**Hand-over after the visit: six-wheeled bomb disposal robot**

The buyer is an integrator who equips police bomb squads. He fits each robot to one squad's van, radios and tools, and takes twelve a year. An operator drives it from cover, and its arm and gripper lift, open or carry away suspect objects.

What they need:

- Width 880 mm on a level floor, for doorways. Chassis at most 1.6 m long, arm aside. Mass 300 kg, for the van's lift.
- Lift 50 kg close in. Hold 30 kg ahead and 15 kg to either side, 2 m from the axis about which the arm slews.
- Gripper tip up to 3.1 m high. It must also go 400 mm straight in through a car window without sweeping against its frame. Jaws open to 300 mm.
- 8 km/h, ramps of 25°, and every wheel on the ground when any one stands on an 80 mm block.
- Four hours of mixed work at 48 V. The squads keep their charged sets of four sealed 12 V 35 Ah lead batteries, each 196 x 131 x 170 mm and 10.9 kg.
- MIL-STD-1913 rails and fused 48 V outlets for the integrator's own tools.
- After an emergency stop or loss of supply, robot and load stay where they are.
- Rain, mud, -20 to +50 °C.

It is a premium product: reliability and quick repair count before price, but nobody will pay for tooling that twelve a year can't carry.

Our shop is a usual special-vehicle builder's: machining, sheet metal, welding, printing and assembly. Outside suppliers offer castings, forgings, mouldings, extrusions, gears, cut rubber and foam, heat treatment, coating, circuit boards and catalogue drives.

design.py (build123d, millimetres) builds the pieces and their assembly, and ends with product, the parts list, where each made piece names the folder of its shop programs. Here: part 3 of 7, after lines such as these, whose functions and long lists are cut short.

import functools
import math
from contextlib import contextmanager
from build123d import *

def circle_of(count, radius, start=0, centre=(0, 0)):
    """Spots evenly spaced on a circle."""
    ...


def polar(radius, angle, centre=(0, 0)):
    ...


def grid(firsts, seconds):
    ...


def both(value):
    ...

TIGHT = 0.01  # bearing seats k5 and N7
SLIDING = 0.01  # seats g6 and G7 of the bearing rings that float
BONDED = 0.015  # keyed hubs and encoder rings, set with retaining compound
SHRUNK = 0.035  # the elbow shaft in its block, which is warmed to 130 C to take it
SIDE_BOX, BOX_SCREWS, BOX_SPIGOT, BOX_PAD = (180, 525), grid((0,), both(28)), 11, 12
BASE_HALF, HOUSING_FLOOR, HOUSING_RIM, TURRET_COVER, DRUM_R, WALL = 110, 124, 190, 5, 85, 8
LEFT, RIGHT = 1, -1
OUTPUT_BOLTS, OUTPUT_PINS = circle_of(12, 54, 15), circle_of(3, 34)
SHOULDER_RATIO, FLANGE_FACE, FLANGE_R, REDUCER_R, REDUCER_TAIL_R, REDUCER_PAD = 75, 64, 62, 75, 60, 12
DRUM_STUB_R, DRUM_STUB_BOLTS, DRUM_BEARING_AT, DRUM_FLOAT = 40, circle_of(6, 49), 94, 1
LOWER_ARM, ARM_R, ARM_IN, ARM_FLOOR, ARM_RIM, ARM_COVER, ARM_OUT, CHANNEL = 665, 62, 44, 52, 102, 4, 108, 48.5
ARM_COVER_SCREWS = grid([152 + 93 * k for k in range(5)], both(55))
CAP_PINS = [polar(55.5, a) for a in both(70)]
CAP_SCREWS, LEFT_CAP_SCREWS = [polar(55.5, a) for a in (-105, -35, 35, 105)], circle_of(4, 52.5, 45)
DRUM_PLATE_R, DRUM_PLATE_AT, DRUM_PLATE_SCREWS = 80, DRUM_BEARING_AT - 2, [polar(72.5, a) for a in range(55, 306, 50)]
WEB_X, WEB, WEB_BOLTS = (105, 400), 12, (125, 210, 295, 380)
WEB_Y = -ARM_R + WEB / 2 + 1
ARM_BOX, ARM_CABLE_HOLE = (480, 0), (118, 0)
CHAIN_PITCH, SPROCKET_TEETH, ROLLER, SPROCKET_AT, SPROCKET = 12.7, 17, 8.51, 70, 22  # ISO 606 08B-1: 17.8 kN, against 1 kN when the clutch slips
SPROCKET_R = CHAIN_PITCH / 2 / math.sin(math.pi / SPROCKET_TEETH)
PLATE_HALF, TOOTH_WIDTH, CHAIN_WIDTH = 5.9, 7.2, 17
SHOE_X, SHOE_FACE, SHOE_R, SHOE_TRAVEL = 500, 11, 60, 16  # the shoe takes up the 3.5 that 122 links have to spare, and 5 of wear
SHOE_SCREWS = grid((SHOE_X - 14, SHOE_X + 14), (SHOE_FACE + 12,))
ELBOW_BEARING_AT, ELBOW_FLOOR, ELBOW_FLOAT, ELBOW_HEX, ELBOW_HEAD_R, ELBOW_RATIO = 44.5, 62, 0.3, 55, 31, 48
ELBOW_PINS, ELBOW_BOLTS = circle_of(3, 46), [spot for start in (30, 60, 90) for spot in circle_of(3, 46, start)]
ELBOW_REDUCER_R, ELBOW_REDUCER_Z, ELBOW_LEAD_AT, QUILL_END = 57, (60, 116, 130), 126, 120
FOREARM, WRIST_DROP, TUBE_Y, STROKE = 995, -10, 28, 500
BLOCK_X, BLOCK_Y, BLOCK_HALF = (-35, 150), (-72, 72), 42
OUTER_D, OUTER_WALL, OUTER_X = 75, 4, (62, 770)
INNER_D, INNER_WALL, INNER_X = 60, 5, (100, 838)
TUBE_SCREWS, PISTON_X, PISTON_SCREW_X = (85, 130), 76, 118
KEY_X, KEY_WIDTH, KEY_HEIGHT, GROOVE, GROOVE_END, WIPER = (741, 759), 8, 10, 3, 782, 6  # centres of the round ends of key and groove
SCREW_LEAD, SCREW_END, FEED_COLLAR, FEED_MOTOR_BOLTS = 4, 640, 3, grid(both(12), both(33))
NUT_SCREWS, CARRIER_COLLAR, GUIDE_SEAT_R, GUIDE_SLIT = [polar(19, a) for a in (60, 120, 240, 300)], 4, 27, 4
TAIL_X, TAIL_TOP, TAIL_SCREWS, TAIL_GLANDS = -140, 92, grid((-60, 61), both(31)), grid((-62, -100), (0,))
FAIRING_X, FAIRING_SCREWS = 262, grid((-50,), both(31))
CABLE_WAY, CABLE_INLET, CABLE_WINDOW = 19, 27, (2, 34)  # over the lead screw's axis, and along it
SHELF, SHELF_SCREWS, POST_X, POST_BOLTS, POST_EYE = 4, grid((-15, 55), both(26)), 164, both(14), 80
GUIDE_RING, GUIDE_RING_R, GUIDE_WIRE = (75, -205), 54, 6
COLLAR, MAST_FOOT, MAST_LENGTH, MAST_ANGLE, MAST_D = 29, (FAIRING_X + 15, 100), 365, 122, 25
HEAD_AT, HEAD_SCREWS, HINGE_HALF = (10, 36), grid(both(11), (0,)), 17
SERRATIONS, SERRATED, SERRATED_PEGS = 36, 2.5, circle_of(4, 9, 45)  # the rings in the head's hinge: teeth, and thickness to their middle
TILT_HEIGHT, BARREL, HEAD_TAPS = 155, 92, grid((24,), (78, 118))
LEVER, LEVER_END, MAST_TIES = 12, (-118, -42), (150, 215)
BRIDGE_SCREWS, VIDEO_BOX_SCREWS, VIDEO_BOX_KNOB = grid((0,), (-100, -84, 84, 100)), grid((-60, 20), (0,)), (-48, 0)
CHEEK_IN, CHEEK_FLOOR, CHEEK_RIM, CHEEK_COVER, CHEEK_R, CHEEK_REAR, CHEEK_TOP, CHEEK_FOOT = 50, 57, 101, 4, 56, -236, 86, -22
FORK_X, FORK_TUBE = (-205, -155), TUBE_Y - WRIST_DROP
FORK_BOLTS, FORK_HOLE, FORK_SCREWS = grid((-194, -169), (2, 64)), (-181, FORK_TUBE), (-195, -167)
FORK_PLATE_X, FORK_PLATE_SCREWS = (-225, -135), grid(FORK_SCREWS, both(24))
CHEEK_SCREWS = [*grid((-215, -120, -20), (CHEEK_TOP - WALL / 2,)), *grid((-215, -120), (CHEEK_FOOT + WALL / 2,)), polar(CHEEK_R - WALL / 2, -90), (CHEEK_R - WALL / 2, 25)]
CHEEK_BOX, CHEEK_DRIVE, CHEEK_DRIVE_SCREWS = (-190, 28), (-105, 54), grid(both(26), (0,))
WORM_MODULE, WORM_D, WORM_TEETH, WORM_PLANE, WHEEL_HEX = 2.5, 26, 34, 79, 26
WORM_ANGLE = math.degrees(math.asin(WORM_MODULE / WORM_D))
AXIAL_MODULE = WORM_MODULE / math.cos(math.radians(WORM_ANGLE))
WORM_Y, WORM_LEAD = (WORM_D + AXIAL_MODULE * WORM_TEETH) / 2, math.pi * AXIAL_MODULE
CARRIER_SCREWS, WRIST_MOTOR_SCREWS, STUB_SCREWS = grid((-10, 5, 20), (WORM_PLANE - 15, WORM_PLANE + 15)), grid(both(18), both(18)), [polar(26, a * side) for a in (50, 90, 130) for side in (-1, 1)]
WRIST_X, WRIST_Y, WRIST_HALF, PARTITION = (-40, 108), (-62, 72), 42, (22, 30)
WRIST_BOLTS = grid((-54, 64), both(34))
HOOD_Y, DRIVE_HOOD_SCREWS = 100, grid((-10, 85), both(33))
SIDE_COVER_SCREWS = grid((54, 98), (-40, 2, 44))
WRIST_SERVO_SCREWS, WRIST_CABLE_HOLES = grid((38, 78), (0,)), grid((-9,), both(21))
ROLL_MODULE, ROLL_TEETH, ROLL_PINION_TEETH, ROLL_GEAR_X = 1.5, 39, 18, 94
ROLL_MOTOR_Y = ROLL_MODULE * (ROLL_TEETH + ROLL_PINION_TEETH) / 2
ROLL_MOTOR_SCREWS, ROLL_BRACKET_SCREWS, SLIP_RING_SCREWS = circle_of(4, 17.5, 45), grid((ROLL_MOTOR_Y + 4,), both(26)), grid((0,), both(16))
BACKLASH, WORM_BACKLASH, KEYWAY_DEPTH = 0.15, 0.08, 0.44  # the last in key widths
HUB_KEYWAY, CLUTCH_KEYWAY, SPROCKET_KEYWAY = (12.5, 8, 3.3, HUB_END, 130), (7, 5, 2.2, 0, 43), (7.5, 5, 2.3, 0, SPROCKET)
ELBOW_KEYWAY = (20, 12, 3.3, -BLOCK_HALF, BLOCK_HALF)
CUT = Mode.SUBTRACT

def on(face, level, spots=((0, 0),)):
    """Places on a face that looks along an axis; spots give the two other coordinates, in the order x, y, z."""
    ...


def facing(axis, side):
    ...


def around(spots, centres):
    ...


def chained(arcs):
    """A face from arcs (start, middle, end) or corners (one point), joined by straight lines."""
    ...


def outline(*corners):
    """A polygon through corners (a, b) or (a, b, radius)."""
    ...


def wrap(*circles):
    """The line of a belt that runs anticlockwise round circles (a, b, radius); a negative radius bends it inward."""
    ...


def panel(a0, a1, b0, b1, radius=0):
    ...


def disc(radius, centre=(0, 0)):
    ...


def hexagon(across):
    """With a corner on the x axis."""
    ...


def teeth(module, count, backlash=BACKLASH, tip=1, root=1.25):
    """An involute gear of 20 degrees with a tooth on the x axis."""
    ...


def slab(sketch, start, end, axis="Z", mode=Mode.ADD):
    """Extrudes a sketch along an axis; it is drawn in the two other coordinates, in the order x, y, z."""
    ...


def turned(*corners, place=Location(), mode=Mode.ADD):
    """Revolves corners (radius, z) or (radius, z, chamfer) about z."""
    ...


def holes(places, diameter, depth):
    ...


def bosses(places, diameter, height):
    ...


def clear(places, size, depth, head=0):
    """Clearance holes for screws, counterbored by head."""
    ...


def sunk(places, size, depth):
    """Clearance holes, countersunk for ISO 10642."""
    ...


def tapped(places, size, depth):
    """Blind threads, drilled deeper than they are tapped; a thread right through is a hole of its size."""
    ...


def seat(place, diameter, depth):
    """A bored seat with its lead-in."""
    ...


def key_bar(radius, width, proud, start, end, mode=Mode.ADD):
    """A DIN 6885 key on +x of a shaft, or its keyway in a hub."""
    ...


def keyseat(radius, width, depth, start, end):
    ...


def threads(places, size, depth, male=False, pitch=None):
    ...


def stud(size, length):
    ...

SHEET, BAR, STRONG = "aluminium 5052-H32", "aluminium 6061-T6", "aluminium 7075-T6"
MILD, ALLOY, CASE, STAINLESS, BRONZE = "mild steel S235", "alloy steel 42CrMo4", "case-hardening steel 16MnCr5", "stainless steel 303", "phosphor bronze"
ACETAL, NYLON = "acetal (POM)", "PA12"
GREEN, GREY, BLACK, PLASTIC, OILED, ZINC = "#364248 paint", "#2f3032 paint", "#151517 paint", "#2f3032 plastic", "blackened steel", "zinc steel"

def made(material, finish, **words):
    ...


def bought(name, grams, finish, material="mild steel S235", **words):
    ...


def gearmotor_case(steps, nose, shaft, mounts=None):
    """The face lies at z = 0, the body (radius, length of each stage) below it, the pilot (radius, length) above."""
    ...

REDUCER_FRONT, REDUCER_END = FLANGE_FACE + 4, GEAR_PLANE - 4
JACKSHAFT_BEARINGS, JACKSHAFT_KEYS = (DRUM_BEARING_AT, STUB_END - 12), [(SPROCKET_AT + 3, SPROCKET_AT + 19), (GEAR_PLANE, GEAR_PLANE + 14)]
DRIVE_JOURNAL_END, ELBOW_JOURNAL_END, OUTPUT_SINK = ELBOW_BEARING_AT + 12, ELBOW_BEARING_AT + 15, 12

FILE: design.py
def arm_member(side):
    elbow = (LOWER_ARM, 0)
    with BuildPart() as part:
        slab(wrap((0, 0, DRUM_R), (66.6, -ARM_R - 14, -14), (*elbow, ARM_R), (66.6, ARM_R + 14, -14)), ARM_IN, ARM_OUT)
        slab(panel(0, LOWER_ARM + ARM_R + 1, -DRUM_R, DRUM_R) - disc(DRUM_R + 0.5), ARM_RIM, ARM_OUT, mode=CUT)
        tapped(on("+Z", ARM_RIM, ARM_COVER_SCREWS), 5, 12)
        clear(on("+Z", ARM_RIM, grid(WEB_BOLTS, (WEB_Y,))), 6, ARM_RIM - ARM_IN, 42)
        if side == LEFT:  # bolted to the shoulder reducer; carries the elbow reducer and the harness
            floor = ELBOW_REDUCER_Z[0]
            seat(on("-Z", ARM_IN, [elbow])[0], 68 - 2 * TIGHT, DRIVE_JOURNAL_END - ARM_IN)
            holes(on("+Z", floor, [elbow]), 2 * ELBOW_HEAD_R + 1, floor - ARM_IN)
            seat(on("+Z", ARM_RIM, [elbow])[0], 2 * ELBOW_REDUCER_R + 0.1, ARM_RIM - floor)
            clear(on("-Z", ARM_IN, around(ELBOW_BOLTS, [elbow])), 8, floor - ARM_IN, 8)
            holes(on("-Z", ARM_IN, around(ELBOW_PINS, [elbow])), 7.98, floor - ARM_IN)
            slab(panel(100, LOWER_ARM - 66, -CHANNEL, CHANNEL, 12), ARM_FLOOR, ARM_RIM, mode=CUT)
            holes(on("+Z", ARM_OUT), 2 * REDUCER_R + 3, ARM_OUT - REDUCER_FRONT + 1)
            seat(on("+Z", REDUCER_FRONT - 1)[0], 2 * FLANGE_R + 0.1, REDUCER_FRONT - 1 - FLANGE_FACE)
            clear(on("-Z", ARM_IN, OUTPUT_BOLTS), 10, FLANGE_FACE - ARM_IN)
            holes(on("-Z", ARM_IN, OUTPUT_BOLTS), 21, OUTPUT_SINK)
            holes(on("-Z", ARM_IN, OUTPUT_PINS), 11.98, FLANGE_FACE - ARM_IN)
            holes(on("+Z", ARM_FLOOR, [ARM_CABLE_HOLE]), 15, ARM_FLOOR - ARM_IN)
        else:  # runs on the drum stub; carries the chain. Its elbow bearing floats
            seat(on("-Z", ARM_IN, [elbow])[0], 68 + 2 * SLIDING, ELBOW_JOURNAL_END + ELBOW_FLOAT - ARM_IN)
            holes(on("+Z", ELBOW_FLOOR, [elbow]), 60, ELBOW_FLOOR - ARM_IN)
            slab(wrap((0, 0, CHANNEL), (*elbow, CHANNEL)), ELBOW_FLOOR, ARM_OUT, mode=CUT)
            for start, end in ((0, SHOE_X - 30), (SHOE_X + 30, LOWER_ARM - 45)):
                slab(panel(start, end, -CHANNEL, CHANNEL, 12), ARM_FLOOR, ELBOW_FLOOR, mode=CUT)
            holes(on("+Z", ELBOW_FLOOR, SHOE_SCREWS), 8, ELBOW_FLOOR - ARM_IN)
            tapped(on("+Z", ARM_RIM, around(CAP_SCREWS, [elbow])), 5, 12)
            holes(on("+Z", ARM_RIM, around(CAP_PINS, [elbow])), 7.98, 13)
            seat(on("+Z", ARM_OUT)[0], 2 * DRUM_PLATE_R + 0.06, ARM_OUT - DRUM_PLATE_AT)
            holes(on("+Z", ARM_OUT), 132, ARM_OUT - ARM_FLOOR)
            tapped(on("+Z", DRUM_PLATE_AT, DRUM_PLATE_SCREWS), 5, 12)
            mirror(about=Plane.XY, mode=Mode.REPLACE)
    return part.part


@made(BAR, GREY)
def make_left_arm_member():
    return arm_member(LEFT)


@made(BAR, GREY)
def make_right_arm_member():
    return arm_member(RIGHT)


@made(BAR, GREY)
def make_drum_plate():
    """Bridges the chain's channel, so that the drum bearing is seated all round; the sprocket passes its lip."""
    with BuildPart() as part:
        turned((39.5, DRUM_PLATE_AT), (DRUM_PLATE_R, DRUM_PLATE_AT, 0.5), (DRUM_PLATE_R, ARM_OUT, 0.5), (42.5 - TIGHT, ARM_OUT, 0.5), (42.5 - TIGHT, DRUM_BEARING_AT), (39.5, DRUM_BEARING_AT))
        clear(on("+Z", ARM_OUT, DRUM_PLATE_SCREWS), 5, ARM_OUT - DRUM_PLATE_AT, 5.5)
    return part.part


def arm_cover():
    slab(panel(30, LOWER_ARM - 18, 1 - ARM_R, ARM_R - 1) - disc(DRUM_R + 1.5) - disc(ARM_R + 0.5, (LOWER_ARM, 0)), 0, ARM_COVER)
    clear(on("+Z", ARM_COVER, ARM_COVER_SCREWS), 5, ARM_COVER)


@made(SHEET, GREY)
def make_left_arm_cover():
    with BuildPart() as part:
        arm_cover()
        holes(on("+Z", ARM_COVER, [ARM_BOX]), 14, ARM_COVER)
        holes(on("+Z", ARM_COVER, around(BOX_SCREWS, [ARM_BOX])), 4, ARM_COVER)
    return part.part


@made(SHEET, GREY)
def make_right_arm_cover():
    """Its tongue closes the channel up to the drum plate."""
    with BuildPart() as part:
        arm_cover()
        slab(panel(60, 100, 0.5 - CHANNEL, CHANNEL - 0.5) - disc(DRUM_PLATE_R + 0.5), 0, ARM_COVER)
    return part.part


@bought("rubber grommet 9x15, groove 8", 3, "black rubber", "rubber EPDM")
def make_grommet():
    with BuildPart() as part:
        turned((4.5, -2), (10, -2, 1), (10, 0), (7.5, 0), (7.5, 8), (8.5, 8), (7, 10.5), (4.5, 10.5))
    return part.part


@made(BAR, GREY)
def make_arm_web():
    """Its milled edges set the members apart and parallel."""
    with BuildPart() as part:
        slab(panel(*WEB_X, -ARM_IN, ARM_IN) - disc(90, (WEB_X[1] + 82, 0)), -WEB / 2, WEB / 2)
        for side in (-1, 1):
            tapped(on(facing("Y", side), side * ARM_IN, grid(WEB_BOLTS, (0,))), 6, 17)
    return part.part


CHAIN_BANDS = [(-CHAIN_WIDTH / 2, -TOOTH_WIDTH / 2 - 0.3), (TOOTH_WIDTH / 2 + 0.3, CHAIN_WIDTH / 2)]  # the two rows of plates; the teeth run between them
CHAIN_INSIDE, TOOTH_TIP, CHAIN_LINKS, SHOE = SPROCKET_R - PLATE_HALF, SPROCKET_R + 2.6, 122, 22


@bought("sprocket 08B-1, 17 hardened teeth, hub faced, bore 15 with keyway", 400, OILED, "steel C45")
def make_sprocket():
    gaps = []
    for k in range(SPROCKET_TEETH):
        angle = 360 * (k + 0.5) / SPROCKET_TEETH
        centre = polar(SPROCKET_R, angle)
        gaps += [(polar(TOOTH_TIP, angle - 9.2),), tuple(polar(ROLLER / 2 + 0.1, angle + a, centre) for a in (240, 180, 120)), (polar(TOOTH_TIP, angle + 9.2),)]
    with BuildPart() as part:
        turned((7.5, 0, 0.5), (CHAIN_INSIDE - 0.05, 0), (CHAIN_INSIDE - 0.05, SPROCKET - 1, 1), (10.5, SPROCKET - 1), (10.5, SPROCKET), (7.5, SPROCKET, 0.5))
        slab(chained(gaps) - disc(22), 0, TOOTH_WIDTH)
        key_bar(*SPROCKET_KEYWAY, CUT)
    return part.part


@bought(f"roller chain ISO 606 08B-1, {CHAIN_LINKS} links with connecting link", 1070, OILED, ALLOY)
def make_chain():
    """Runs ahead of the elbow's reducer: 600 N under the rated load, a 30th of what breaks it. z = 0 is its middle."""
    def loop(off):
        return wrap((0, 0, SPROCKET_R + off), (LOWER_ARM, 0, SPROCKET_R + off), (SHOE_X, SHOE_FACE + SHOE_R, off - SHOE_R - PLATE_HALF - 0.05))

    pins = [loop(0).wire() @ (k / CHAIN_LINKS) for k in range(CHAIN_LINKS)]
    with BuildPart() as part:
        for band in CHAIN_BANDS:
            slab(loop(PLATE_HALF) - loop(-PLATE_HALF), *band)
        bosses(on("+Z", CHAIN_BANDS[0][1], [(pin.X, pin.Y) for pin in pins if 30 < pin.X < LOWER_ARM - 30]), ROLLER, 2 * CHAIN_BANDS[1][0])
    return part.part


@made(ACETAL, "white plastic")
def make_chain_shoe():
    """Is pushed against the chain by hand and clamped; its screws look out of the open channel."""
    with BuildPart() as part:
        slab(panel(SHOE_X - 26, SHOE_X + 26, SHOE_FACE - 1, CHANNEL - 1, 3) & disc(SHOE_R, (SHOE_X, SHOE_FACE + SHOE_R)), 0, SHOE)
        for x, y in SHOE_SCREWS:
            slab(wrap((x, y, 4.5), (x, y + SHOE_TRAVEL, 4.5)), 0, SHOE, mode=CUT)
    return part.part


# The last stage fills its wide part, with a ring of 100 and five planets, 28 wide: 2.4 kN a mesh and 1130 MPa on the flanks at 950 N m, against 1500. It turns at 2.3 rpm.
ELBOW_REDUCER = f"three-stage planetary reducer {ELBOW_RATIO}:1 for slow joints, 950 N m, 1050 peak, 2100 shock, hexagon socket output, with absolute output encoder"
ELBOW_THREADS, ELBOW_CAP_THREADS = (on("-Z", ELBOW_REDUCER_Z[0], ELBOW_BOLTS), 8, 13.5), (on("+Z", ELBOW_REDUCER_Z[1], LEFT_CAP_SCREWS), 4, 10)
HEX_START, HEX_END = ELBOW_REDUCER_Z[0] - 1, ELBOW_REDUCER_Z[0] + 12.5


@bought(ELBOW_REDUCER, 4400, OILED, ALLOY, threads=threads(*ELBOW_THREADS) + threads(*ELBOW_CAP_THREADS))
def make_elbow_reducer():
    """Nine M8 hold it by friction up to 1100 N m, and three dowels take the rest of a shock."""
    floor, step, top = ELBOW_REDUCER_Z
    with BuildPart() as part:
        turned((37.2, floor), (ELBOW_REDUCER_R, floor, 1), (ELBOW_REDUCER_R, step), (44, step), (44, top, 1), (0, top), (0, top - 3.8), (14.2, top - 3.8), (14.2, HEX_END + 2.2), (37.2, HEX_END + 2.2))
        holes(*ELBOW_THREADS)
        holes(*ELBOW_CAP_THREADS)
        holes(on("-Z", floor, ELBOW_PINS), 8.03, 13)
    return part.part


@bought(ELBOW_REDUCER, 240, "steel", ALLOY)
def make_elbow_reducer_output():
    floor = ELBOW_REDUCER_Z[0]
    with BuildPart() as part:
        slab(disc(37) - disc(10.5), floor + 0.5, HEX_END + 2)
        slab(hexagon(ELBOW_HEX), floor, HEX_END + 0.5, mode=CUT)
    return part.part


@bought(ELBOW_REDUCER, 160, "steel", ALLOY)
def make_elbow_reducer_input():
    start, end = HEX_END + 2.5, ELBOW_REDUCER_Z[2] - 4
    with BuildPart() as part:
        turned((7.5, start, 0.5), (14, start), (14, end), (7.5, end))
        key_bar(*SPROCKET_KEYWAY[:3], start, end, CUT)
    return part.part


@made(ALLOY, "steel")
def make_elbow_shaft():
    """Hollow for the quill; z runs to the right. Its short hexagon head leaves the reducer its length for gears: 190 MPa on the flats at 1050 N m."""
    end, journal, wide = ELBOW_JOURNAL_END, 20 + TIGHT, 22.5 + TIGHT
    with BuildPart() as part:
        turned((10, -HEX_END, 0.5), (ELBOW_HEAD_R, -HEX_END, 0.5), (ELBOW_HEAD_R, -HEX_START), (25, -HEX_START), (25, -DRIVE_JOURNAL_END), (wide, -DRIVE_JOURNAL_END), (wide, -BLOCK_HALF, 0.5),
               (20 + SHRUNK, -BLOCK_HALF), (20 + SHRUNK, BLOCK_HALF), (journal, BLOCK_HALF), (journal, end, 1), (10, end, 0.5))
        keyseat(20, 12, 5, -35, 35)
        slab(disc(ELBOW_HEAD_R + 2) - hexagon(ELBOW_HEX - 0.06), -HEX_END, -HEX_START, mode=CUT)
    return part.part

QUILL_BEARING_AT = SPROCKET_AT + SPROCKET
QUILL_KEYS = [JACKSHAFT_KEYS[0], (2 - QUILL_END, 18 - QUILL_END)]


@made(ALLOY, "steel")
def make_quill():
    """Runs from the sprocket through the elbow shaft into the reducer; z runs to the right."""
    with BuildPart() as part:
        turned((0, -QUILL_END), (7.5 - BONDED, -QUILL_END, 0.5), (7.5 - BONDED, QUILL_BEARING_AT), (7.5 + TIGHT / 2, QUILL_BEARING_AT), (7.5 + TIGHT / 2, QUILL_BEARING_AT + 11, 0.5), (0, QUILL_BEARING_AT + 11))
        for ends in QUILL_KEYS:
            keyseat(7.5, 5, 3, *ends)
    return part.part


@bought("parallel key DIN 6885 A 12x8x70", 50, "steel", "steel C45")
def make_elbow_key():
    with BuildPart() as part:
        slab(wrap((0, 6, 6), (0, 64, 6)), 0, 8, "X")
    return part.part


@made(BAR, GREY)
def make_right_elbow_cap():
    """Holds the quill's bearing; two dowels take the chain's pull."""
    start, end = QUILL_BEARING_AT, QUILL_BEARING_AT + 11
    with BuildPart() as part:
        turned((17.5 - TIGHT, start, 0.5), (CHANNEL - 0.06, start, 0.5), (CHANNEL - 0.06, ARM_RIM), (ARM_R, ARM_RIM), (ARM_R, ARM_RIM + 12, 2), (0, ARM_RIM + 12), (0, end + 2), (14.5, end + 2), (14.5, end), (17.5 - TIGHT, end))
        clear(on("+Z", ARM_RIM + 12, CAP_SCREWS), 5, 12, 5.5)
        holes(on("-Z", ARM_RIM, CAP_PINS), 8.03, 9)
    return part.part


@made(BAR, GREY)
def make_left_elbow_cap():
    """Covers the reducer, and is screwed to its step."""
    (_, step, top), skirt = ELBOW_REDUCER_Z, ARM_RIM + 0.2
    with BuildPart() as part:
        turned((ELBOW_REDUCER_R + 0.2, skirt, 0.5), (ARM_R, skirt), (ARM_R, step + 4, 2), (47, step + 4), (47, top + 4, 3), (0, top + 4), (0, top + 1), (44.5, top + 1, 1), (44.5, step), (ELBOW_REDUCER_R + 0.2, step))
        sunk(on("+Z", step + 4, LEFT_CAP_SCREWS), 4, 4)
        holes(on("-X", -47, [(0, ELBOW_LEAD_AT)]), 5.5, 4)  # the encoder's lead is potted in it
    return part.part


# ================================================================ forearm
TUBE_AXIS = Pos(0, TUBE_Y, 0) * on("+X", 0)[0]  # z along the tube, x up


@made(STRONG, GREY)
def make_elbow_block(keyed=True):
    rear, front = (functools.partial(on, face, x) for face, x in zip(("-X", "+X"), BLOCK_X))
    axis = [(TUBE_Y, 0)]
    with BuildPart() as part:
        slab(panel(*BLOCK_X, *BLOCK_Y), -BLOCK_HALF, BLOCK_HALF)
        seat(on("+Z", BLOCK_HALF)[0], 40, 2 * BLOCK_HALF)
        if keyed:
            key_bar(*ELBOW_KEYWAY, CUT)
        seat(front(axis)[0], OUTER_D + 0.1, BLOCK_X[1] - OUTER_X[0])
        slab(panel(-64, -18, -23, 23, 11), OUTER_X[0], BLOCK_X[1], "X", CUT)
        seat(rear(axis)[0], 30 - 2 * TIGHT, 14)
        holes(rear(axis), 22, 16 + FEED_COLLAR)
        holes(rear(axis), 13, OUTER_X[0] - BLOCK_X[0])
        slab(panel(*CABLE_WINDOW, -6, 6, 5.2), TUBE_Y + CABLE_WAY - 6, BLOCK_Y[1], "Y", CUT)  # the harness is threaded here, and potted
        holes(rear([(TUBE_Y + CABLE_INLET, 0)]), 7, CABLE_WINDOW[0] + 3 - BLOCK_X[0])
        holes(on("+X", OUTER_X[0], [(TUBE_Y + CABLE_WAY, 0)]), 8.03, OUTER_X[0] + 3 - CABLE_WINDOW[1])
        tapped(rear(around(FEED_MOTOR_BOLTS, axis) + TAIL_SCREWS), 4, 9)
        tapped(front(FAIRING_SCREWS), 5, 12)
        tapped(on("+Y", BLOCK_Y[1], SHELF_SCREWS), 5, 10)
        clear(on("+Y", BLOCK_Y[1], grid(TUBE_SCREWS, (0,))), 6, 8)
    return part.part


@made(NYLON, PLASTIC)
def make_tail_cover():
    def side_view(wall):
        return outline((BLOCK_X[0] + wall, wall - 74), (BLOCK_X[0] + wall, TAIL_TOP - wall), (TAIL_X + wall, TAIL_TOP - wall, 8), (TAIL_X + 14 + wall, wall - 82, 12))

    with BuildPart() as part:
        slab(side_view(0), -BLOCK_HALF, BLOCK_HALF)
        slab(side_view(3), 3 - BLOCK_HALF, BLOCK_HALF - 3, mode=CUT)
        for y, z in TAIL_SCREWS:
            slab(panel(y - 7, y + 7, *sorted((z - math.copysign(7, z), math.copysign(BLOCK_HALF - 1, z)))), TAIL_X + 14, BLOCK_X[0], "X")
        clear(on("-X", TAIL_X, TAIL_SCREWS), 4, BLOCK_X[0] - TAIL_X, BLOCK_X[0] - TAIL_X - 10)
        holes(on("+Y", TAIL_TOP, TAIL_GLANDS), 16.5, 3)
    return part.part


@made(NYLON, PLASTIC)
def make_fairing():
    """Blends the elbow block into the tube."""
    def section(x, foot, half, corner):
        return Plane.YZ.offset(x) * wrap((TUBE_Y, 0, half), (foot + corner, half - corner - 0.5, corner), (foot + corner, corner + 0.5 - half, corner))

    with BuildPart() as part:
        loft([section(BLOCK_X[1], BLOCK_Y[0], BLOCK_HALF, 5), section(FAIRING_X - 14, -17, 41, 36), section(FAIRING_X, -14, 40.5, 38)], ruled=True)
        holes(on("+X", FAIRING_X, [(TUBE_Y, 0)]), OUTER_D + 0.6, FAIRING_X - BLOCK_X[1])
        clear(on("+X", FAIRING_X, FAIRING_SCREWS), 5, FAIRING_X - BLOCK_X[1], FAIRING_X - BLOCK_X[1] - 8)
    return part.part


def key_slot(play, start=KEY_X[0], end=KEY_X[1]):
    return wrap((start, 0, KEY_WIDTH / 2 + play), (end, 0, KEY_WIDTH / 2 + play))


@made(BAR, GREY)
def make_outer_tube():
    with BuildPart() as part:
        slab(disc(OUTER_D / 2) - disc(OUTER_D / 2 - OUTER_WALL), *OUTER_X, "X")
        holes(on("+Y", OUTER_D / 2, grid(TUBE_SCREWS, (0,))), 6, OUTER_WALL + 1)
        slab(key_slot(0.06), 25, OUTER_D / 2, mode=CUT)
    return part.part


INNER_SCREWS = [TUBE_AXIS * Rot(0, 0, angle) * on("+X", INNER_D / 2, [(0, PISTON_SCREW_X)])[0] for angle in (60, 180, 300)]


@made(BAR, "#3b3c3f anodised aluminium")
def make_inner_tube():
    """The guide key and the wiper's tongue run in the groove at its side, where rain doesn't stand; its rear end stops the stroke."""
    top, to_axis = INNER_D / 2, Pos(0, -TUBE_Y, 0)
    with BuildPart() as part:
        slab(disc(top) - disc(top - INNER_WALL), *INNER_X, "X")
        slab(key_slot(0.08, KEY_X[0] - STROKE, GROOVE_END), top - GROOVE, top, mode=CUT)
        holes(on("+Y", top, grid([FOREARM + x for x in FORK_SCREWS], (0,))), 6, INNER_WALL + 1)
        holes(on("+Z", top, [(FOREARM + FORK_HOLE[0], 0)]), 16.5, INNER_D)
        sunk([to_axis * place for place in INNER_SCREWS], 5, INNER_WALL + 1)
    return part.part


@made(STRONG, "aluminium")
def make_nut_carrier():
    """Takes the telescope's pull from the lead screw's nut to the inner tube: at 3000 N, 750 N on each M5 of the nut and 70 MPa of shear in the three of the tube. z along the tube, x up."""
    plug, collar, end = INNER_D / 2 - INNER_WALL - 0.1, PISTON_X + CARRIER_COLLAR, INNER_X[0] + 30
    with BuildPart() as part:
        turned((12.1, PISTON_X, 0.5), (32, PISTON_X, 0.5), (32, collar), (GUIDE_SEAT_R, collar), (GUIDE_SEAT_R, INNER_X[0], 0.5), (plug, INNER_X[0]), (plug, end, 1), (12.1, end))
        holes(on("-Z", PISTON_X, [(CABLE_WAY, 0)]), 8.5, end - PISTON_X)
        tapped(on("-Z", PISTON_X, NUT_SCREWS), 5, 13)
        holes([TUBE_AXIS.inverse() * place * Pos(0, 0, -INNER_WALL) for place in INNER_SCREWS], 5, 14)
    return part.part


@made(ACETAL, "white plastic")
def make_tail_guide():
    """Lies between the nut carrier's collar and the inner tube, and slides in the outer tube. Its slit takes up its growth: 0.8 at 70 C."""
    bore, start, end = OUTER_D / 2 - OUTER_WALL, PISTON_X + CARRIER_COLLAR + 0.1, INNER_X[0] - 0.1
    with BuildPart() as part:
        turned((GUIDE_SEAT_R + 0.03, start, 0.5), (bore - 0.1, start, 1), (bore - 0.1, end, 1), (GUIDE_SEAT_R + 0.03, end, 0.5))
        slab(panel(-bore, 0, -GUIDE_SLIT / 2, GUIDE_SLIT / 2), start, end, mode=CUT)
    return part.part


FRONT_GUIDE_X = (OUTER_X[1] - 45, OUTER_X[1])


@made(ACETAL, "white plastic")
def make_front_guide():
    """Has room for the largest drawn tube, and a slit opposite the key, so that it doesn't shrink onto it in frost."""
    bore, inside, (start, end) = OUTER_D / 2 - OUTER_WALL, INNER_D / 2 + 0.2, FRONT_GUIDE_X
    with BuildPart() as part:
        turned((inside, start, 0.5), (bore - 0.05, start, 0.5), (bore - 0.05, end), (inside, end, 0.5))
        slab(Rot(0, 0, 90) * key_slot(0.2), 25, bore, "Y", CUT)
        slab(panel(-GUIDE_SLIT / 2, GUIDE_SLIT / 2, -bore, 0), start, end, mode=CUT)
    return part.part


@made("stainless steel 304", "stainless steel")
def make_cable_guide():
    """Holds the harness clear of the lead screw; the nut carrier slides along it, and the coil begins at its end."""
    with BuildPart() as part:
        slab(disc(4) - disc(3.5), CABLE_WINDOW[1], SCREW_END)
    return part.part


COLLAR_SCREWS = [Rot(0, 0, angle) * on("+X", 43.5, [(0, KEY_X[0] + 8)])[0] for angle in (120, 240)]


@made(BAR, GREY)
def make_tube_collar():
    """Traps key and wiper; the fork block stops on its face."""
    end, face = OUTER_X[1], FOREARM + FORK_X[0]
    with BuildPart() as part:
        turned((OUTER_D / 2 + 0.05, end - 34, 0.5), (43.5, end - 34, 2), (43.5, face, 1), (31, face, 0.5), (31, end + WIPER), (35, end + WIPER), (35, end), (OUTER_D / 2 + 0.05, end))
        holes(COLLAR_SCREWS, 6, 7)
    return part.part


@made("rubber NBR", "black rubber")
def make_wiper():
    """Its tongue fills the groove; it presses on the tube by 0.2."""
    with BuildPart() as part:
        slab(disc(35) - (disc(INNER_D / 2 - 0.2) - panel(-KEY_WIDTH / 2 - 0.1, KEY_WIDTH / 2 + 0.1, INNER_D / 2 - GROOVE, 35)), 0, WIPER)
    return part.part


@made(BRONZE, "bronze")
def make_guide_key():
    """Lies in the slot of the outer tube, under the collar, and keeps the inner tube from turning."""
    with BuildPart() as part:
        slab(key_slot(0), 0, KEY_HEIGHT)
    return part.part


FEED = "lead screw Tr16x4 with machined end and bronze flange nut"
FEED_SHOULDER = BLOCK_X[0] + 14 + FEED_COLLAR


@made(ALLOY, "steel")
def make_feed_collar():
    """Gives the 3200 its abutment of 14.4. Its sharp bore bears on all of the screw's shoulder: 90 MPa at 3000 N, 240 under the nut's 8 kN."""
    with BuildPart() as part:
        turned((5.02, 0), (8, 0, 0.3), (8, FEED_COLLAR, 0.3), (5.02, FEED_COLLAR))
    return part.part


@bought(FEED, 900, "steel", "steel C45", threads=threads(on("+Z", BLOCK_X[0]), 10, 7, True, 1))
def make_lead_screw():
    with BuildPart() as part:
        turned((0, BLOCK_X[0] - 22), (4, BLOCK_X[0] - 22, 0.5), (4, BLOCK_X[0] - 7), (5, BLOCK_X[0] - 7), (5, BLOCK_X[0]), (5 + TIGHT / 2, BLOCK_X[0]), (5 + TIGHT / 2, FEED_SHOULDER), (6, FEED_SHOULDER), (6, OUTER_X[0] + 2), (8, OUTER_X[0] + 4), (8, SCREW_END, 2), (0, SCREW_END))
        slab(panel(3, 5, -5, 5), BLOCK_X[0] - 22, BLOCK_X[0] - 9, mode=CUT)
    return part.part


@bought(FEED, 120, "bronze", BRONZE)
def make_lead_screw_nut():
    with BuildPart() as part:
        slab(disc(24) & panel(-14.5, 14.5, -25, 25), PISTON_X - 5, PISTON_X)
        slab(disc(12), PISTON_X, PISTON_X + 32)
        holes(on("+Z", PISTON_X + 32), 16.1, 37)
        clear(on("-Z", PISTON_X - 5, NUT_SCREWS), 5, 5)
    return part.part


FEED_DRIVE = "brushless flat geared motor 48 V 150 W, 11:1, hollow shaft, with multi-turn absolute encoder, CAN drive and 12 V outlet"


@bought(FEED_DRIVE, 900, BLACK)
def make_telescope_gearmotor():
    with BuildPart() as part:
        slab(panel(-17, 17, -38, 38, 4), -5, 0)
        turned((11.5, 0), (21, 0), (21, -42), (30, -42), (30, -78), (26, -78), (26, -92), (0, -92), (0, -28), (8.1, -28), (8.1, -8), (11.5, -8))
        holes(on("+Z", 0), 23, 8)
        clear(on("-Z", -5, FEED_MOTOR_BOLTS), 4, 5)
    return part.part


@bought(FEED_DRIVE, 30, "steel")
def make_telescope_gearmotor_shaft():
    with BuildPart() as part:
        slab(disc(8), -27.9, -9.5)
        slab(disc(4.01) - panel(3.01, 5, -5, 5), -23, -9.5, mode=CUT)
    return part.part


@bought("tube plug 60x5", 12, "#1a1a1a plastic", "HDPE")
def make_tube_plug():
    with BuildPart() as part:
        turned((0, -5), (25.04, -5, 0.5), (25.04, 0), (29.5, 0), (29.5, 2), (0, 2))
    return part.part


@made(SHEET, GREY)
def make_elbow_shelf():
    """Carries the camera post and, on its wing, the guide ring for the optical fibre; y is to the left."""
    x, tip = GUIDE_RING[0], -GUIDE_RING[1] + 18
    with BuildPart() as part:
        slab(outline((-30, -40, 4), (150, -40, 4), (POST_X + 30, -18, 6), (POST_X + 30, 18, 6), (x + 55, 44, 10), (x + 22, tip, 8), (x - 22, tip, 8), (x - 40, 40, 10), (-30, 40, 4)), 0, SHELF)
        clear(on("+Z", SHELF, SHELF_SCREWS), 5, SHELF)
        holes(on("+Z", SHELF, grid(TUBE_SCREWS, (0,))), 13, SHELF)
        sunk(on("-Z", 0, [(POST_X + s, 0) for s in POST_BOLTS]), 4, SHELF)
    return part.part


@made(SHEET, GREY)
def make_guide_ring():
    with BuildPart() as part:
        with BuildSketch(Plane.XZ):
            with Locations((GUIDE_RING_R, 0)):
                Circle(GUIDE_WIRE / 2)
        revolve(axis=Axis.Z, revolution_arc=352)
    return part.part


@made(BAR, GREY)
def make_camera_post():
    with BuildPart() as part:
        slab(wrap((-24, 0, 0), (26, 0, 0), (-8, POST_EYE, 25)), -14, 14)
        holes(on("+Z", 14, [(-8, POST_EYE)]), 20, 28)
        tapped(on("-Y", 0, grid(POST_BOLTS, (0,))), 4, 11)
    return part.part


@bought("manipulation camera 12 V with LED ring, M20", 150, "#b9b6a8 paint", BAR, threads=stud(20, 6))
def make_post_camera():
    with BuildPart() as part:
        turned((0, -6), (10, -6), (10, 0), (16, 0), (16, 14), (0, 14))
        turned((0, -26), (24, -26, 5), (24, 28, 2), (11, 28), (11, 24), (0, 25), place=on("+X", 0, [(0, 36)])[0])
    return part.part


# ---------------------------------------------------------------- camera mast and head
TONGUE, FORK_GAP, MAST_CLAMP_SCREW = 10, 10.2, (0, -50)  # at 25 kN the foot's M10 hinge holds 60 N m by friction, against 21 of weight


@made(BAR, GREY)
def make_mast_foot():
    """A slit clamp round the outer tube."""
    top = MAST_FOOT[1] - TUBE_Y
    with BuildPart() as part:
        slab(wrap((0, 0, 43), (-44.5, 19, -5), (-55, 11, 3), (-55, -11, 3), (-44.5, -19, -5), (0, 0, 43), (47, -25, -8), (top + 9, -12, 5), (top + 9, 12, 5), (47, 25, -8)), -COLLAR / 2, COLLAR / 2, "X")
        slab(panel(top - 22, top + 30, -FORK_GAP / 2, FORK_GAP / 2, 4.2), -COLLAR / 2, COLLAR / 2, "X", CUT)
        seat(on("+X", COLLAR / 2)[0], OUTER_D + 0.1, COLLAR)
        slab(panel(-60, -30, -3.2, 3.2), -COLLAR / 2, COLLAR / 2, "X", CUT)
        clear(on("-Z", -17, [(0, top)]), 10, 17)
        holes(on("+Z", 17, [(0, top)]), 10, 17)
        clear(on("-Z", -14, [MAST_CLAMP_SCREW]), 6, 14)
        holes(on("+Z", 14, [MAST_CLAMP_SCREW]), 6, 14)
    return part.part


EYE_SHOULDER = 34


@made(BAR, GREY)
def make_mast_eye():
    with BuildPart() as part:
        turned((0, -12), (MAST_D / 2, -12, 1), (MAST_D / 2, EYE_SHOULDER), (10.45, EYE_SHOULDER), (10.45, EYE_SHOULDER + 26, 1), (0, EYE_SHOULDER + 26))
        for side in (-1, 1):
            slab(panel(-15, 15, *sorted((side * TONGUE / 2, side * 15))), -12, 24, mode=CUT)
        clear(on("+Y", TONGUE / 2), 10, TONGUE)
        holes(on("+Y", TONGUE / 2, SERRATED_PEGS), 3.1, TONGUE)
    return part.part


@made(BAR, GREY)
def make_mast_pole():
    with BuildPart() as part:
        slab(disc(MAST_D / 2) - disc(MAST_D / 2 - 2), EYE_SHOULDER, MAST_LENGTH - EYE_SHOULDER)
    return part.part


BRACKET_CHEEK = TONGUE / 2 + 2 * SERRATED


@made(BAR, GREY)
def make_head_bracket():
    """Has one cheek, so that all of the lever's clamp goes through the serrated rings."""
    x, y = HEAD_AT
    with BuildPart() as part:
        slab(wrap((0, 0, 14), (x + 20, y - 14, 0), (x + 20, y, 0), (x - 26, y, 0)), -HINGE_HALF, HINGE_HALF)
        slab(panel(-30, 40, -HINGE_HALF, BRACKET_CHEEK), -15, 19, "Y", CUT)
        holes(on("+Z", HINGE_HALF), 10, HINGE_HALF - BRACKET_CHEEK)
        holes([Rot(0, 0, MAST_ANGLE + 180 / SERRATIONS) * place for place in on("+Z", HINGE_HALF, SERRATED_PEGS)], 3.1, HINGE_HALF - BRACKET_CHEEK)
        clear(on("-Y", 19, around(HEAD_SCREWS, [(x, 0)])), 4, y - 19, 5)
    return part.part


@bought("serrated locking ring 25x10.5, 36 teeth, with four drive pegs, hardened stainless", 9, "stainless steel", "stainless steel 420")
def make_serrated_ring():
    """Two mesh. Under the lever's 6.3 kN their flanks of 45 degrees hold 80 N m; the head asks 6 for each g."""
    fall = math.tan(math.pi / SERRATIONS) / 2  # roots and crests meet on the axis
    root = SERRATED - 4 * fall
    with BuildPart() as part:
        slab(disc(MAST_D / 2) - disc(5.25), 0, SERRATED + 1)
        groove = Plane.YZ.offset(4) * outline((0, root), (2, root + 2), (-2, root + 2))
        for k in range(SERRATIONS):
            angle = 360 * k / SERRATIONS
            extrude(Rot(0, 0, angle) * groove, amount=10, dir=(*polar(1, angle), -fall), mode=CUT)
        bosses(on("-Z", 0, SERRATED_PEGS), 3, 4)
    return part.part


@bought("spacer sleeve 10.5x22x12, stainless", 28, "stainless steel", "stainless steel 304")
def make_hinge_spacer():
    with BuildPart() as part:
        slab(disc(11) - disc(5.25), -HINGE_HALF, -TONGUE / 2)
    return part.part


@made(SHEET, GREY)
def make_mast_lever():
    """The nut of the head's hinge: 100 N at its knob clamp it, and one turn frees the teeth."""
    with BuildPart() as part:
        slab(wrap((0, 0, 12), (-70, 2, 11), (*LEVER_END, 11), (-60, -22, -12)), 0, LEVER)
        holes(on("+Z", LEVER), 10, LEVER)
        holes(on("+Z", LEVER, [LEVER_END]), 8, LEVER)
    return part.part


@bought("cable tie 4.8x200", 1, "#1a1a1a plastic", "PA6", flexible=True)
def make_cable_tie():
    """Round the pole and a cable of 6 on its +x side."""
    def loop(off):
        return wrap((0, 0, MAST_D / 2 + off), (MAST_D / 2 + 3.1, 0, 3.1 + off))

    with BuildPart() as part:
        slab(loop(1.2) - loop(0), -2.4, 2.4)
        slab(panel(-MAST_D / 2 - 6, -MAST_D / 2 - 0.6, -3.5, 3.5, 1), -3.6, 3.6)
    return part.part


SERVO_HALF = 22
PAN, TILT = "pan servo actuator 12 V 3 N m with slip ring and absolute encoder", "tilt servo actuator 12 V 3 N m, shaft at both ends, with absolute encoder"
HEAD_INSERTS = on("-Z", 0, [(-x, y) for x, y in HEAD_TAPS])
PAN_THREADS = (on("-Y", 0, HEAD_SCREWS), 4, 10)


@made(NYLON, "#33383b plastic")
def make_head_shell():
    """One of two equal halves; y is up from the head bracket."""
    room = SERVO_HALF + 0.1
    with BuildPart() as part:
        sections = [(6, 64, 39, 10), (10, 68, 43, 12), (37, 68, 43, 12), (41, 64, 41, 12), (43, 42, 40, 12), (85, 35, 28, 8), (TILT_HEIGHT, 35, 28, 8)]
        loft([Plane.XZ.offset(-y) * panel(-x, x, -z, z, r) for y, x, z, r in sections], ruled=True)
        slab(disc(34.5, (0, TILT_HEIGHT)), -27.5, 27.5)
        split(bisect_by=Plane.XY)
        slab(panel(-room, room, 10, 60.1) + panel(-room, room, TILT_HEIGHT - room, TILT_HEIGHT + room), 0, room, mode=CUT)
        slab(panel(-14, 14, 60, TILT_HEIGHT - 20), 0, 18, mode=CUT)
        for side in (-1, 1):
            slab(panel(*sorted((side * 28, side * 60)), 12, 36), 0, 35, mode=CUT)
        holes(on("-Y", 6), 37, 5)
        holes(on("+Z", 28, [(0, TILT_HEIGHT)]), 14, 8)
        clear(on("+Z", 45, HEAD_TAPS), 4, 45, 29)
        holes(HEAD_INSERTS, 5.6, 12)
    return part.part


@bought("knurled heat-set insert M4x8", 1, "brass", "brass C360", threads=threads(on("+Z", 0), 4, 8))
def make_insert():
    with BuildPart() as part:
        turned((2, 0), (2.83, 0), (2.83, -8, 0.3), (2, -8))
    return part.part


@bought(PAN, 260, BLACK, BAR)
def make_pan_servo():
    with BuildPart() as part:
        slab(panel(-SERVO_HALF, SERVO_HALF, -SERVO_HALF, SERVO_HALF, 3), 10, 60, "Y")
        holes(on("-Y", 10), 35.2, 12)
    return part.part


@bought(PAN, 50, "steel", BAR, threads=threads(*PAN_THREADS))
def make_pan_servo_flange():
    with BuildPart() as part:
        slab(disc(17.5), 0, 21.9, "Y")
        holes(*PAN_THREADS)
    return part.part


@bought(TILT, 220, BLACK, BAR)
def make_tilt_servo():
    with BuildPart() as part:
        slab(panel(-SERVO_HALF, SERVO_HALF, -SERVO_HALF, SERVO_HALF, 3) - disc(6.1), -SERVO_HALF, SERVO_HALF)
    return part.part


@bought(TILT, 70, "steel")
def make_tilt_servo_shaft():
    with BuildPart() as part:
        slab(disc(5.99) - disc(3), -45, 45)
        for side in (-1, 1):
            slab(panel(-7, 7, 5, 7), *sorted((side * 31, side * 45)), mode=CUT)
    return part.part


BARREL_R, CRADLE_TOP = 39, 47


@made(BAR, GREY)
def make_camera_cradle():
    with BuildPart() as part:
        slab(wrap((0, BARREL, 44), (-46, BARREL + 6, 4), (-46, BARREL - 6, 4), (0, BARREL, 44), (-21, 43, -7), (-11, 32, 3), (11, 32, 3), (21, 43, -7), (0, BARREL, 44),
                  (CRADLE_TOP - 3, BARREL - 13, 3), (CRADLE_TOP - 3, BARREL + 13, 3)), -15, 15, "X")
        seat(on("+X", 15, [(0, BARREL)])[0], 2 * BARREL_R + 0.1, 30)
        holes(on("-Z", 29), 12, 26)
        holes(on("+Y", 14, [(0, 36)]), 5, 9)
        holes(on("-Y", -50, [(0, BARREL)]), 6, 12)
        holes(on("+Y", CRADLE_TOP, BRIDGE_SCREWS[2:]), 4, 10)
    return part.part


VIDEO_BOX_MOUNTS, VIDEO_BOX_SOCKET = (on("-Z", 0, VIDEO_BOX_SCREWS), 4, 8), (on("+Z", 28, [VIDEO_BOX_KNOB]), 8, 16)


@made(SHEET, GREY)
def make_camera_bridge():
    with BuildPart() as part:
        slab(outline((-75, -24, 4), (-14, -24, 6), (-14, -108, 4), (14, -108, 4), (14, -24, 6), (42, -24, 4), (42, 24, 4), (14, 24, 6), (14, 108, 4), (-14, 108, 4), (-14, 24, 6), (-75, 24, 4)), 0, 3)
        clear(on("+Z", 3, BRIDGE_SCREWS + VIDEO_BOX_SCREWS), 4, 3)
    return part.part


@bought("video junction box with microphone", 210, "#33383b paint", BAR, threads=threads(*VIDEO_BOX_MOUNTS) + threads(*VIDEO_BOX_SOCKET))
def make_video_box():
    with BuildPart() as part:
        slab(panel(-72, 40, -27, 27, 4), 0, 28)
        for place in on("-X", -72, grid(both(13), (15,))):
            turned((0, 0), (8, 0), (8, 12), (10, 12), (10, 40, 3), (0, 40), place=place)
        holes(*VIDEO_BOX_MOUNTS)
        holes(*VIDEO_BOX_SOCKET)
    return part.part


ZOOM, THERMAL = "zoom camera 12 V with LED ring lamp, 78 barrel", "thermal camera 12 V, 78 barrel"


@bought(ZOOM, 850, GREY, BAR)
def make_zoom_camera():
    with BuildPart() as part:
        turned((0, -112), (12, -112), (12, -105), (BARREL_R, -105, 3), (BARREL_R, 66), (47.5, 72), (47.5, 125, 2), (42, 125), (42, 120), (21, 120), (21, 124), (17, 124), (17, 116), (0, 118))
    return part.part


@bought(ZOOM, 20, "#8f8d86 plastic", "PC")
def make_ring_lamp():
    with BuildPart() as part:
        slab(disc(42) - disc(21), 120, 121.5)
        bosses(on("+Z", 121.5, circle_of(12, 32)), 9, 2)
    return part.part


@bought(THERMAL, 800, GREY, BAR)
def make_thermal_camera():
    with BuildPart() as part:
        turned((0, -122), (12, -122), (12, -115), (BARREL_R, -115, 3), (BARREL_R, 52), (41, 52), (41, 60), (37, 62), (37, 140, 2), (30, 140), (24, 128), (0, 131))
    return part.part


# ================================================================ wrist fork
@made(STRONG, GREY)
def make_fork_block():
    with BuildPart() as part:
        slab(panel(-14, CHEEK_TOP, -CHEEK_IN, CHEEK_IN), *FORK_X, "X")
        seat(on("-X", FORK_X[0], [(FORK_TUBE, 0)])[0], INNER_D + 0.1, FORK_X[1] - FORK_X[0])
        clear(on("+Y", CHEEK_TOP, grid(FORK_SCREWS, (0,))), 6, 20, 6.5)
        tapped(on("+Y", CHEEK_TOP, FORK_PLATE_SCREWS), 4, 9)
        for side in (-1, 1):
            tapped(on(facing("Z", side), side * CHEEK_IN, FORK_BOLTS), 8, 16)
            holes(on(facing("Z", side), side * CHEEK_IN, [FORK_HOLE]), 16.25, 22)
    return part.part


@made(SHEET, GREY)
def make_fork_plate():
    with BuildPart() as part:
        slab(panel(*FORK_PLATE_X, 1 - CHEEK_IN, CHEEK_IN - 1, 4), 0, 3)
        clear(on("+Z", 3, FORK_PLATE_SCREWS), 4, 3)
    return part.part


@bought("nylon push-in bush 16x13x35", 3, "#1a1a1a plastic", "PA6")
def make_cable_bush():
    with BuildPart() as part:
        turned((6.5, -33.5, 0.5), (8.14, -33.5, 0.4), (8.14, 0), (9.5, 0), (9.5, 1.5), (6.5, 1.5, 0.5))
    return part.part


def cheek_outline(inset=0):
    corner = 17
    return wrap((CHEEK_REAR + corner, CHEEK_FOOT + corner, corner - inset), (-62, CHEEK_FOOT - 14, -14 - inset), (0, 0, CHEEK_R - inset),
                (CHEEK_R - corner, CHEEK_TOP - corner, corner - inset), (CHEEK_REAR + corner, CHEEK_TOP - corner, corner - inset))


WRIST_BEARING_AT, WRIST_SHIM = CHEEK_IN + 1, 1  # a shim pack behind each outer ring sets the bearings' preload and the worm wheel's plane
CHEEK_BOSS = WRIST_BEARING_AT + 16 + WRIST_SHIM


def cheek(worm):
    """z runs outward; the right one holds the worm drive, the left one its servo drive, the encoder and the cables."""
    with BuildPart() as part:
        slab(cheek_outline(), CHEEK_IN, CHEEK_RIM)
        slab(cheek_outline(WALL), CHEEK_FLOOR, CHEEK_RIM, mode=CUT)
        slab(disc(31.5), CHEEK_FLOOR, CHEEK_BOSS)
        seat(on("-Z", CHEEK_IN)[0], 55 - 2 * TIGHT, 14 + WRIST_SHIM)
        holes(on("-Z", CHEEK_IN), 49, CHEEK_BOSS - CHEEK_IN)
        sunk(on("+Z", CHEEK_FLOOR, FORK_BOLTS), 8, CHEEK_FLOOR - CHEEK_IN)
        holes(on("+Z", CHEEK_FLOOR, [FORK_HOLE]), 16.25, CHEEK_FLOOR - CHEEK_IN)
        tapped(on("+Z", CHEEK_RIM, CHEEK_SCREWS), 4, 9)
        if worm:
            clear(on("+Y", CHEEK_TOP, CARRIER_SCREWS), 6, WALL)
        else:
            holes(on("+Z", CHEEK_FLOOR, around(CHEEK_DRIVE_SCREWS, [CHEEK_DRIVE])), 3, CHEEK_FLOOR - CHEEK_IN)
            mirror(about=Plane.XY, mode=Mode.REPLACE)
    return part.part


@made(STRONG, GREY)
def make_right_cheek():
    return cheek(True)


@made(STRONG, GREY)
def make_left_cheek():
    return cheek(False)


def cheek_cover():
    slab(cheek_outline(), 0, CHEEK_COVER)
    clear(on("+Z", CHEEK_COVER, CHEEK_SCREWS), 4, CHEEK_COVER)
    holes(on("+Z", CHEEK_COVER, [CHEEK_BOX]), 14, CHEEK_COVER)
    holes(on("+Z", CHEEK_COVER, around(BOX_SCREWS, [CHEEK_BOX])), 4, CHEEK_COVER)


@made(SHEET, GREY)
def make_right_cheek_cover():
    with BuildPart() as part:
        cheek_cover()
    return part.part


@made(SHEET, GREY)
def make_left_cheek_cover():
    with BuildPart() as part:
        cheek_cover()
        holes(on("+Z", CHEEK_COVER), 30, CHEEK_COVER)
    return part.part


@made(STAINLESS, "stainless steel")
def make_wrist_hub_ring():
    with BuildPart() as part:
        turned((0, -CHEEK_COVER), (14.9, -CHEEK_COVER, 0.5), (14.9, 0), (19, 0), (19, 7, 1), (10, 7, 0.5), (10, -1.5), (0, -1.5))
    return part.part


# ---------------------------------------------------------------- worm drive
CARRIER_HALF, WORM_BEARINGS, WORM_LENGTH, WORM_FLANK, WORM_SOCKET = 45, (-41, 30), 44, 20, 10
WORM_GAP = WORM_LEAD / 2 + 0.05


@made(STRONG, "aluminium")
def make_worm_carrier():
    """About the worm's axis. Its lip and the gearmotor's pilot take the worm's thrust, each on an outer ring; a shim pack under the pilot sets 0.02 of end play."""
    half, top = WORM_PLANE - CHEEK_FLOOR - 0.3, CHEEK_TOP - WALL - WORM_Y
    with BuildPart() as part:
        slab(outline((-CARRIER_HALF, -top), (CARRIER_HALF, -top), (CARRIER_HALF, top, 8), (-CARRIER_HALF, top)), -half, half)
        slab(panel(WORM_BEARINGS[0] + 11, WORM_BEARINGS[1], -top - 10, 4, 5.2) + disc(48, (0, -WORM_Y)), -half, half, mode=CUT)
        seat(on("-X", -CARRIER_HALF)[0], 35 - 2 * TIGHT, CARRIER_HALF + WORM_BEARINGS[1] + 11)
        holes(on("+X", CARRIER_HALF), 29, 4)
        holes(on("+Y", top, [(x, z - WORM_PLANE) for x, z in CARRIER_SCREWS]), 6, top - 4)
        tapped(on("-X", -CARRIER_HALF, WRIST_MOTOR_SCREWS), 4, 10)
    return part.part


WORM_SET = "worm gear set m2.5 34:1 with finished ends and bore, 300 N m at low speed: hardened and ground worm, throated aluminium bronze wheel"


@bought(WORM_SET, 190, "steel", CASE)
def make_worm():
    """One right-hand start, greased. The flanks touch along lines: 510 MPa with 30 kg and 650 with 50, against 660."""
    pitch, half, journal, (rear, front) = WORM_D / 2, WORM_LENGTH / 2, 7.5 + TIGHT / 2, WORM_BEARINGS
    tip, root = pitch + WORM_MODULE, pitch - 1.25 * WORM_MODULE
    width = lambda radius: WORM_GAP / 2 + (radius - pitch) * math.tan(math.radians(WORM_FLANK))
    with BuildPart(mode=Mode.PRIVATE) as turn:
        with BuildLine() as path:
            Helix(WORM_LEAD, WORM_LEAD, pitch)
        sweep(Plane.XZ * outline((root, -width(root)), (tip + 0.3, -width(tip + 0.3)), (tip + 0.3, width(tip + 0.3)), (root, width(root))), path=path.wire(), is_frenet=True)
    with BuildPart() as part:
        turned((0, rear), (journal, rear, 0.4), (journal, rear + 11), (9.5, rear + 11), (9.5, -half), (tip, -half), (tip, half - 3), (9.5, half - 3), (9.5, front), (journal, front), (journal, front + 11, 0.4), (0, front + 11))
        for k in range(-4, 4):
            add(Pos(0, 0, k * WORM_LEAD) * turn.part, mode=CUT)
        slab(hexagon(WORM_SOCKET), rear, rear + 17, mode=CUT)
    return part.part


@bought(WORM_SET, 800, "bronze", BRONZE)
def make_worm_wheel():
    """z = 0 is the plane of the worm."""
    twist, hub = math.degrees(20 * math.tan(math.radians(WORM_ANGLE)) / (AXIAL_MODULE * WORM_TEETH / 2)), WRIST_BEARING_AT + 13 - WORM_PLANE
    with BuildPart() as part:
        add(Solid.extrude_linear_with_rotation(Pos(0, 0, -10) * Rot(0, 0, -twist / 2) * teeth(AXIAL_MODULE, WORM_TEETH, WORM_BACKLASH, 1.3).face(), (0, 0, -10), (0, 0, 20), twist))
        Torus(WORM_Y, WORM_D / 2 - WORM_MODULE, mode=CUT)
        slab(disc(18), hub, -10)
        slab(hexagon(WHEEL_HEX), hub, 10, mode=CUT)
    return part.part


WRIST_DRIVE = "brushless geared motor 48 V 150 W, 100:1, with spring brake, slip clutch and encoder"


@bought(WRIST_DRIVE, 1250, BLACK)
def make_wrist_gearmotor():
    with BuildPart() as part:
        gearmotor_case([(21, 72), (20, 70), (21, 28)], (17.5, 3), 6)
        slab(panel(-21.7, 21.7, -21.7, 21.7, 3) - disc(10), -4, 0)
        clear(on("-Z", -4, WRIST_MOTOR_SCREWS), 4, 4)
    return part.part


@bought(WRIST_DRIVE, 35, "steel")
def make_wrist_gearmotor_shaft():
    with BuildPart() as part:
        slab(disc(6), -24.9, 3)
        slab(hexagon(WORM_SOCKET - 0.04), 3, 20)
    return part.part


@bought("servo drive 48 V 5 A, 10 A peak, CANopen, with brake output", 60, "#2c4f86 paint", BAR)
def make_cheek_servo_drive():
    with BuildPart() as part:
        slab(panel(-32, 32, -18, 18, 2), 0, 20)
        clear(on("+Z", 20, CHEEK_DRIVE_SCREWS), 3, 20)
    return part.part


STUB_THREAD = (25, 1.5, WORM_PLANE + 10, WORM_PLANE + 18)


def wrist_stub(*end):
    turned((8, WRIST_HALF - 4, 1), (11.98, WRIST_HALF - 4, 0.5), (11.98, WRIST_HALF), (34, WRIST_HALF), (34, WRIST_HALF + 7, 0.5), (18, WRIST_HALF + 7), (18, WRIST_BEARING_AT),
           (15 + TIGHT, WRIST_BEARING_AT), (15 + TIGHT, WRIST_BEARING_AT + 13), (15 - BONDED, WRIST_BEARING_AT + 13), *end)
    sunk(on("+Z", WRIST_HALF + 7, STUB_SCREWS), 6, 7)


@made(ALLOY, ZINC, threads=threads(on("+Z", STUB_THREAD[3]), 25, 8, True, 1.5))
def make_driven_stub():
    start, end = STUB_THREAD[2:]
    with BuildPart() as part:
        wrist_stub((15 - BONDED, start - 2.65), (11.4, start - 2.65), (11.4, start), (12.5, start), (12.5, end, 1), (8, end, 1))
        slab(disc(20) - hexagon(WHEEL_HEX - 2 * BONDED), WRIST_BEARING_AT + 13, start, mode=CUT)
    return part.part


@made(ALLOY, ZINC)
def make_cable_stub():
    with BuildPart() as part:
        wrist_stub((15 - BONDED, WORM_PLANE, 1), (8, WORM_PLANE, 2))
    return part.part


WRIST_ENCODER = "absolute ring encoder 16 bit, bore 30"


@bought(WRIST_ENCODER, 45, "#2c4f86 paint", BAR)
def make_wrist_encoder():
    with BuildPart() as part:
        slab(disc(31) - disc(20.2), 0, 9)
    return part.part


@bought(WRIST_ENCODER, 30, "steel")
def make_wrist_encoder_ring():
    with BuildPart() as part:
        slab(disc(20) - disc(15), 0, 9)
    return part.part

# ================================================================ wrist body and roll
@made(STRONG, GREY)
def make_wrist_body():
    room = panel(WRIST_Y[0] + WALL, WRIST_Y[1] - 7, -32, 32, 10.5)
    with BuildPart() as part:
        slab(panel(*WRIST_Y, -WRIST_HALF, WRIST_HALF, 5), *WRIST_X, "X")
        slab(room, WRIST_X[0], PARTITION[0], "X", CUT)
        slab(room, PARTITION[1], WRIST_X[1], "X", CUT)
        wall, thick = functools.partial(on, "-X", PARTITION[0]), PARTITION[1] - PARTITION[0]
        holes(wall([(ROLL_MOTOR_Y, 0)]), 43, thick)
        holes(wall(), 22.25, thick)
        holes(wall(SLIP_RING_SCREWS), 3, thick)
        tapped(on("-X", WRIST_X[0], WRIST_BOLTS), 4, 10)
        tapped(on("+X", WRIST_X[1], WRIST_BOLTS), 6, 14)
        tapped(on("+Y", WRIST_Y[1], DRIVE_HOOD_SCREWS), 4, 8)
        holes(on("+Y", WRIST_Y[1], WRIST_CABLE_HOLES), 9, 10)
        holes(on("+Y", WRIST_Y[1], WRIST_SERVO_SCREWS), 3, WALL)
        for side in (-1, 1):
            seat(on(facing("Z", side), side * WRIST_HALF)[0], 24, 10)
            holes(on(facing("Z", side), side * WRIST_HALF, STUB_SCREWS), 6, 10)
            holes(on(facing("Z", side), side * WRIST_HALF, SIDE_COVER_SCREWS), 4, 10)
            holes(on(facing("Z", side), side * WRIST_HALF, [(ROLL_GEAR_X - 10, 23)]), 22, 10)  # the roll's gears are greased here
    return part.part


@made(SHEET, GREY)
def make_wrist_side_cover():
    (x0, y0), (x1, y1) = SIDE_COVER_SCREWS[0], SIDE_COVER_SCREWS[-1]
    with BuildPart() as part:
        slab(panel(x0 - 6, x1 + 6, y0 - 6, y1 + 6, 4), 0, 2)
        clear(on("+Z", 2, SIDE_COVER_SCREWS), 4, 2)
    return part.part


@made(NYLON, PLASTIC)
def make_wrist_cap():
    """Closes the wrist body and covers the roll motor."""
    motor = on("-X", WRIST_X[0], [(38, 0)])[0]
    with BuildPart() as part:
        slab(panel(*WRIST_Y, -WRIST_HALF, WRIST_HALF, 5), WRIST_X[0] - 4, WRIST_X[0], "X")
        turned((0, 4), (32, 4), (32, 48), (33.5, 48), (33.5, 90, 2), (0, 90), place=motor)
        turned((0, 0), (29, 0), (29, 87), (0, 87), place=motor, mode=CUT)
        clear(on("-X", WRIST_X[0] - 4, WRIST_BOLTS), 4, 4)
    return part.part


@made(NYLON, PLASTIC)
def make_wrist_hood():
    """Covers the servo drive of the roll and the jaws."""
    with BuildPart() as part:
        slab(panel(-20, 95, -WRIST_HALF, WRIST_HALF, 6), WRIST_Y[1], HOOD_Y - 2, "Y")
        slab(panel(-14, 89, -36, 36, 5), HOOD_Y - 2, HOOD_Y, "Y")
        slab(panel(-16, 91, -26, 26, 3), WRIST_Y[1], HOOD_Y - 4, "Y", CUT)
        clear(on("+Y", HOOD_Y, DRIVE_HOOD_SCREWS), 4, HOOD_Y - WRIST_Y[1], HOOD_Y - WRIST_Y[1] - 10)
    return part.part
